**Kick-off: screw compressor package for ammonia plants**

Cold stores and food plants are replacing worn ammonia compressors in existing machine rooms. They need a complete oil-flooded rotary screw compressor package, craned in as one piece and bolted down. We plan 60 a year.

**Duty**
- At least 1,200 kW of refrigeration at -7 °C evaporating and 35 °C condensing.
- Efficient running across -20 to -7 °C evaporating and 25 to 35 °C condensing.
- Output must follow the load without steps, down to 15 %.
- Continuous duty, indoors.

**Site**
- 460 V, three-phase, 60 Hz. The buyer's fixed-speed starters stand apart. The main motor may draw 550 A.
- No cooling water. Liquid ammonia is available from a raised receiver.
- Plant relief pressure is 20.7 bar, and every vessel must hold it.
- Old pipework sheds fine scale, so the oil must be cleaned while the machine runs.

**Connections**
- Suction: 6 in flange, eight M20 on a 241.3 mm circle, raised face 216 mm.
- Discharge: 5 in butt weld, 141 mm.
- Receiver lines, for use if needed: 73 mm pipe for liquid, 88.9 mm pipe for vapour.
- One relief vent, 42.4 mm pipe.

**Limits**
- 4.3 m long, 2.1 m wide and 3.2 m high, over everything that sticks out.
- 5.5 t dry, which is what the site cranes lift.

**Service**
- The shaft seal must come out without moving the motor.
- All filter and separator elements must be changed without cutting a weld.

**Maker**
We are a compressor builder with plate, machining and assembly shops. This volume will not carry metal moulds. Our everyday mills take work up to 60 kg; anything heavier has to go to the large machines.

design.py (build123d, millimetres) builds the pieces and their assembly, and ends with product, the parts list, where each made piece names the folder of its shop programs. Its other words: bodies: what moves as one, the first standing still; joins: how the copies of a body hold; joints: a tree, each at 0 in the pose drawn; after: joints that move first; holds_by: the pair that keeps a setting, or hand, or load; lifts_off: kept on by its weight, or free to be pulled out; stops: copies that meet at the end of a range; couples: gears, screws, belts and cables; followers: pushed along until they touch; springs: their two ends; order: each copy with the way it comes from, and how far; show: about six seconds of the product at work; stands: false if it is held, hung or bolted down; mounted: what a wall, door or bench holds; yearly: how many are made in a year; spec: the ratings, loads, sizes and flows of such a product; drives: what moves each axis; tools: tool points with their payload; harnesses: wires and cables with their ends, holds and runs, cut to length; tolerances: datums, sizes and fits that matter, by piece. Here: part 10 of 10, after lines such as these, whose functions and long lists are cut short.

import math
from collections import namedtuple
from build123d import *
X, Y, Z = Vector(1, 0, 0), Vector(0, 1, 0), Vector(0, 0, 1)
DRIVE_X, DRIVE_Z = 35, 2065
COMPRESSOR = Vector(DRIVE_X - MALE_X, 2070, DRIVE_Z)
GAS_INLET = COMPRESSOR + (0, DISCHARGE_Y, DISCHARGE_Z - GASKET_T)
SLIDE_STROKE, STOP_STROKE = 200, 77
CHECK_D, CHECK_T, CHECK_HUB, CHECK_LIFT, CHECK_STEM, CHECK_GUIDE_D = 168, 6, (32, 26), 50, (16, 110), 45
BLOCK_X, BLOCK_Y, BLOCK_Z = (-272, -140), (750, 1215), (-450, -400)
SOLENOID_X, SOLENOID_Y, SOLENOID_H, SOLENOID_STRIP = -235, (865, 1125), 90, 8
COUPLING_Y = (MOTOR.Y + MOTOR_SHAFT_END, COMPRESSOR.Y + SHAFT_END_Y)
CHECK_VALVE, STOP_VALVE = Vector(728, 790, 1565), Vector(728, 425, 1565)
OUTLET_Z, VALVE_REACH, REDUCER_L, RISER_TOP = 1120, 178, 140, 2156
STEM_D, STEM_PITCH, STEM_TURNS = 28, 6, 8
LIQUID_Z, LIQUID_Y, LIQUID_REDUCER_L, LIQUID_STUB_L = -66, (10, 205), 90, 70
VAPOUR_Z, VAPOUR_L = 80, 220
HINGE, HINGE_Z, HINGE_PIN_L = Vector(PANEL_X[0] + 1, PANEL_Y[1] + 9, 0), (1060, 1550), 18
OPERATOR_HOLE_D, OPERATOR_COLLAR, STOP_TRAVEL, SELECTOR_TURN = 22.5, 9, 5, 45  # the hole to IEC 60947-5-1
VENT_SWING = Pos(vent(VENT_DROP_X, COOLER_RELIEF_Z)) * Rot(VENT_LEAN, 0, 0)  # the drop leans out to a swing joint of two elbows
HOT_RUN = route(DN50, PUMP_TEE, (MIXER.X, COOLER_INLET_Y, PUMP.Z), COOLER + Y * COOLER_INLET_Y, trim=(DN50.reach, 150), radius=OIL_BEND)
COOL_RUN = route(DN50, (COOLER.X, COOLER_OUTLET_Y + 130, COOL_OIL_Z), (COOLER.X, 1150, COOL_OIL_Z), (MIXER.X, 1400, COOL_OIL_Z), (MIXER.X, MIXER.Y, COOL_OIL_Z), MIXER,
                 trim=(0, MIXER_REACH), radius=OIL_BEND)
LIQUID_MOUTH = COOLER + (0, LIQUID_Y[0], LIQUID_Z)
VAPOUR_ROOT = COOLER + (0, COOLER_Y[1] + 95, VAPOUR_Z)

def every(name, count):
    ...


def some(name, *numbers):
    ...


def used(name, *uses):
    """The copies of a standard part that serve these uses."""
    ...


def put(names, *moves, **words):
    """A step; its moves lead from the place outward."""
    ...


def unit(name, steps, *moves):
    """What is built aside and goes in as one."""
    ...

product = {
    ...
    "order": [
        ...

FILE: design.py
        *unit("panel box", [put("Panel box-1"), put(every("Plate standoff", 4), X * -300), put("Earth stud-1", Y * -60, X * -300), put(every("Hinge pin half", 2), Y * 40),
                            put("Panel roof-1", Z * 40), put("Panel floor-1", Z * -40)], X * -100),
        put(every("Tie mount", 2), Y * -60, X * -300),
        put([*used("Control connector", "panel"), *every("Gland", 9)], Z * -30, X * -300), put([*every("Conduit nut", 6), *every("Gland nut", 9)], Z * 60, X * -300),
        put("@mounting plate", X * -300), put(used("Plate bolt", "panel"), X * -300),
        *(step for name, body, nut, way in (("Selector", "Selector switch-1", 3, -Y), ("Isolator", "Isolator-1", 4, Y)) for step in [
            put([f"{name} collar-1", f"{name} knob-1"], way * 40, X * -300), put(f"Panel nut-{nut}", way * -40, X * -300), put(body, way * -30, X * -300)]),
        # The door, and the covers of the wiring
        put("Long duct cover-3", X * -30, Y * -30, X * -300), put([*every("Long duct cover", 2), "Short duct cover-1"], X * -300), put("Earth nut-1", Y * -15, X * -100, Y * -50, X * -200),
        *unit("door", [
            put("Panel door-1"), put(every("Hinge cap half", 2), Y * 40), put("Earth stud-2", X * 40), put(["Door gasket-1", "Tie mount-3"], X * 40),
            put("Display-1", X * -80), put(["Stop collar-1", "Stop button-1"], X * -80), put(["Latch housing-1", "Latch spindle-1"], X * -80), put([*used("Door screw", "display"), *some("Panel nut", 1, 2)], X * 60),
            put(["Latch cam-1", "Stop contacts-1", "Earth nut-2"], X * 30), put("Door screw-5", X * 30),
        ], Z * (HINGE_PIN_L + 1), Y * 14, X * -100),
        put("Junction lid-1", X * 60), put(used("Hex screw", "junction box"), X * 30), put("Indicator cap-1", Y * 80), put(every("Indicator cap screw", 4), Y * 100),
        put(every("Solenoid lid", 2), Z * 10, X * -200),
        # Relief valves and vent
        *(put(copy, Z * 30) for copy in ("Relief foot nipple-1", "Relief stop valve-1", "Relief neck nipple-1", "Relief valve-1", "Cooler foot nipple-1", "Pipe tee-7", "Cooler neck nipple-1", "Cooler relief valve-1")),
        *(put(name, Y * -30) for name in ("Close nipple-5", "Charge valve-1", "Drain plug-4")),
        put(["Relief arm nipple-1", "Vent tail nipple-1"], X * -30),
        *unit("vent", [
            put("Vent tee-1"), put("Vent stack-1", Z * 30), *(put(copy, Z * -30) for copy in ("Vent close nipple-1", "Vent socket-1", "Union nipple-2", "Vent union-1", "Union nipple-1", "Vent elbow-1")),
            *(put(copy, X * 30) for copy in ("Vent inner nipple-1", "Vent union-2", "Vent outer nipple-1", "Vent elbow-2")),
            *(put(copy, VENT_SWING.y_axis.direction * -30, Y * -100) for copy in ("Union nipple-3", "Vent elbow-4")),
            *(put(copy, VENT_SWING.z_axis.direction * -30, X * 100) for copy in ("Vent drop-1", "Vent elbow-3")),
        ], X * -22, Y * -400),
        # Bypass filters
        *unit("stand", [put("Stand spine-1"), put("Stand foot-1", Y * -30), put("Stand foot-2", Y * 30), put(every("Stand post", 2), Z * 30), put("Stand plate-1", X * -30), put("Stand channel-1", X * 30),
                        put(some("Crush tube", 1, 3), X * -50), put(some("Crush tube", 2, 4), X * 50),
                        put(every("Band bracket", 4), X * -100), put(used("Band bolt", "feet"), X * 28, Z * 300), put(used("Band nut", "feet"), X * -20)], X * -500),
        put(every("Stand washer", 4), Z * 20), put(every("Stand bolt", 4), Z * 80),
        put("Tube adapter-1", X * -30), *(put(copy, Y * -30) for copy in ("Tube adapter-2", "Short nipple-5", "Drain elbow-2")),
        *unit("bypass filters", [  # on the bench, each can is spun onto its feed nipple, and the draw link closes at its union
            put("Can link-1"), put("Pipe tee-1", Y * -30), put("Pipe tee-2", Y * 30), put(every("Feed nipple", 2), Z * 30),
            *(step for k in (1, 2) for step in unit(f"can {k}", [put(f"Bypass can-{k}"), put(f"Bypass floor-{k}", Z * -30), put(f"Bypass ring-{k}", Z * 30)], Z * 30)),
            *(put(pair, Z * -100) for pair in (used("Short nipple", "draw"), used("Pipe tee", "gauge"), some("Close nipple", 1, 2), every("Draw valve", 2), some("Close nipple", 3, 4))),
            *unit("draw link", [put("Draw union-1"), *(put(copy, Y * -30) for copy in ("Draw nipple-1", "Pipe tee-5")), *(put(copy, Y * 30) for copy in ("Draw nipple-2", "Pipe tee-6"))], Z * -30),
            *(put(copy, Y * 200) for copy in ("Draw pipe-1", "Close nipple-6", "Charge valve-2", "Feed pipe-1")),
        ], X * -500),
        put(used("Short nipple", "gauge"), Y * -30), put(every("Gauge socket", 2), Y * -30), put(["Feed gauge-1", *every("Draw gauge", 3)], Y * -30),
        *(put(every("Band shim", 16)[k:k + 8], X * -200) for k in (0, 8)),
        put(every("Band strap", 4), X * -150), put(used("Band bolt", "ears"), X * -50), put(used("Band nut", "ears"), X * 30, Z * 60, X * -400),
        put(every("Bypass element", 2), Z * 600), put(every("Bypass lid O-ring", 2), Z * 30),
        *(step for k in (1, 2) for step in unit(f"lid {k}", [put(f"Bypass lid-{k}"), put(some("Lid handle", 2 * k - 1, 2 * k), Z * 30)], Z * 50)),
        put(every("Lid bolt", 16), Z * 50),
    ],
    "show": [
        {"move": {"stop valve": 360 * STEM_TURNS, "isolator": 90, "selector": SELECTOR_TURN}, "seconds": 1.5},
        {"move": {"oil pump": 720, "latch": 90}, "seconds": 0.5, "steady": True},
        {"move": {"oil pump": 2160, "male rotor": 1080, "suction check": CHECK_LIFT, "capacity": SLIDE_STROKE, "door": 100}, "seconds": 2, "steady": True},
        {"move": {"oil pump": 3600, "male rotor": 2160, "capacity": SLIDE_STROKE - STOP_STROKE, "volume ratio": STOP_STROKE, "door": 0}, "seconds": 2, "steady": True},
    ],
    "spec": {
        "grams": 4310000,
        "volts": 460,  # of both motors; the panel, the heaters and the solenoids take 120 V
        "watts": 336000,
        "hot": dict.fromkeys(every("Sump heater", 2), 120),  # the sheath, under oil
        "mates": [["Suction flange-1", "PCD 241.3"], ["Valve block-1", "NG6 subplate", list(COMPRESSOR + (SOLENOID_X, SOLENOID_Y[0], BLOCK_Z[1])), [0, 0, 1]],
                  ["Male rotor-1", "keyed shaft 60", [DRIVE_X, COUPLING_Y[1], DRIVE_Z], [0, -1, 0]], ["Coupling hub-1", "keyed hub 60"]],
        "loads": [{"in": "Separator shell-1", "bar": 20.7}, {"in": "Cooler shell-1", "bar": 20.7}, {"in": "Rotor casing-1", "bar": 24}, {"joint": "male rotor", "newton_metres": 900}],
        "flows": [{"of": "ammonia gas", "bar": 12.5, "in": list(GAS_INLET - Z * 60), "out": [STOP_VALVE.X, STOP_VALVE.Y, RISER_TOP - 20],
                   "open": {"stop valve": 360 * STEM_TURNS}, "shut": {"stop valve": 0}, "bore": 40},
                  {"of": "mineral oil", "bar": 15, "in": list(HOT_RUN.start + Y * 20), "out": list(COOL_RUN.points[-1] + Z * 20), "bore": 15},
                  {"of": "liquid ammonia", "bar": 12.5, "in": list(LIQUID_MOUTH - Y * (LIQUID_REDUCER_L + LIQUID_STUB_L - 20)), "out": list(VAPOUR_ROOT + Y * (VAPOUR_L - 20)), "bore": 15}],
    },
}
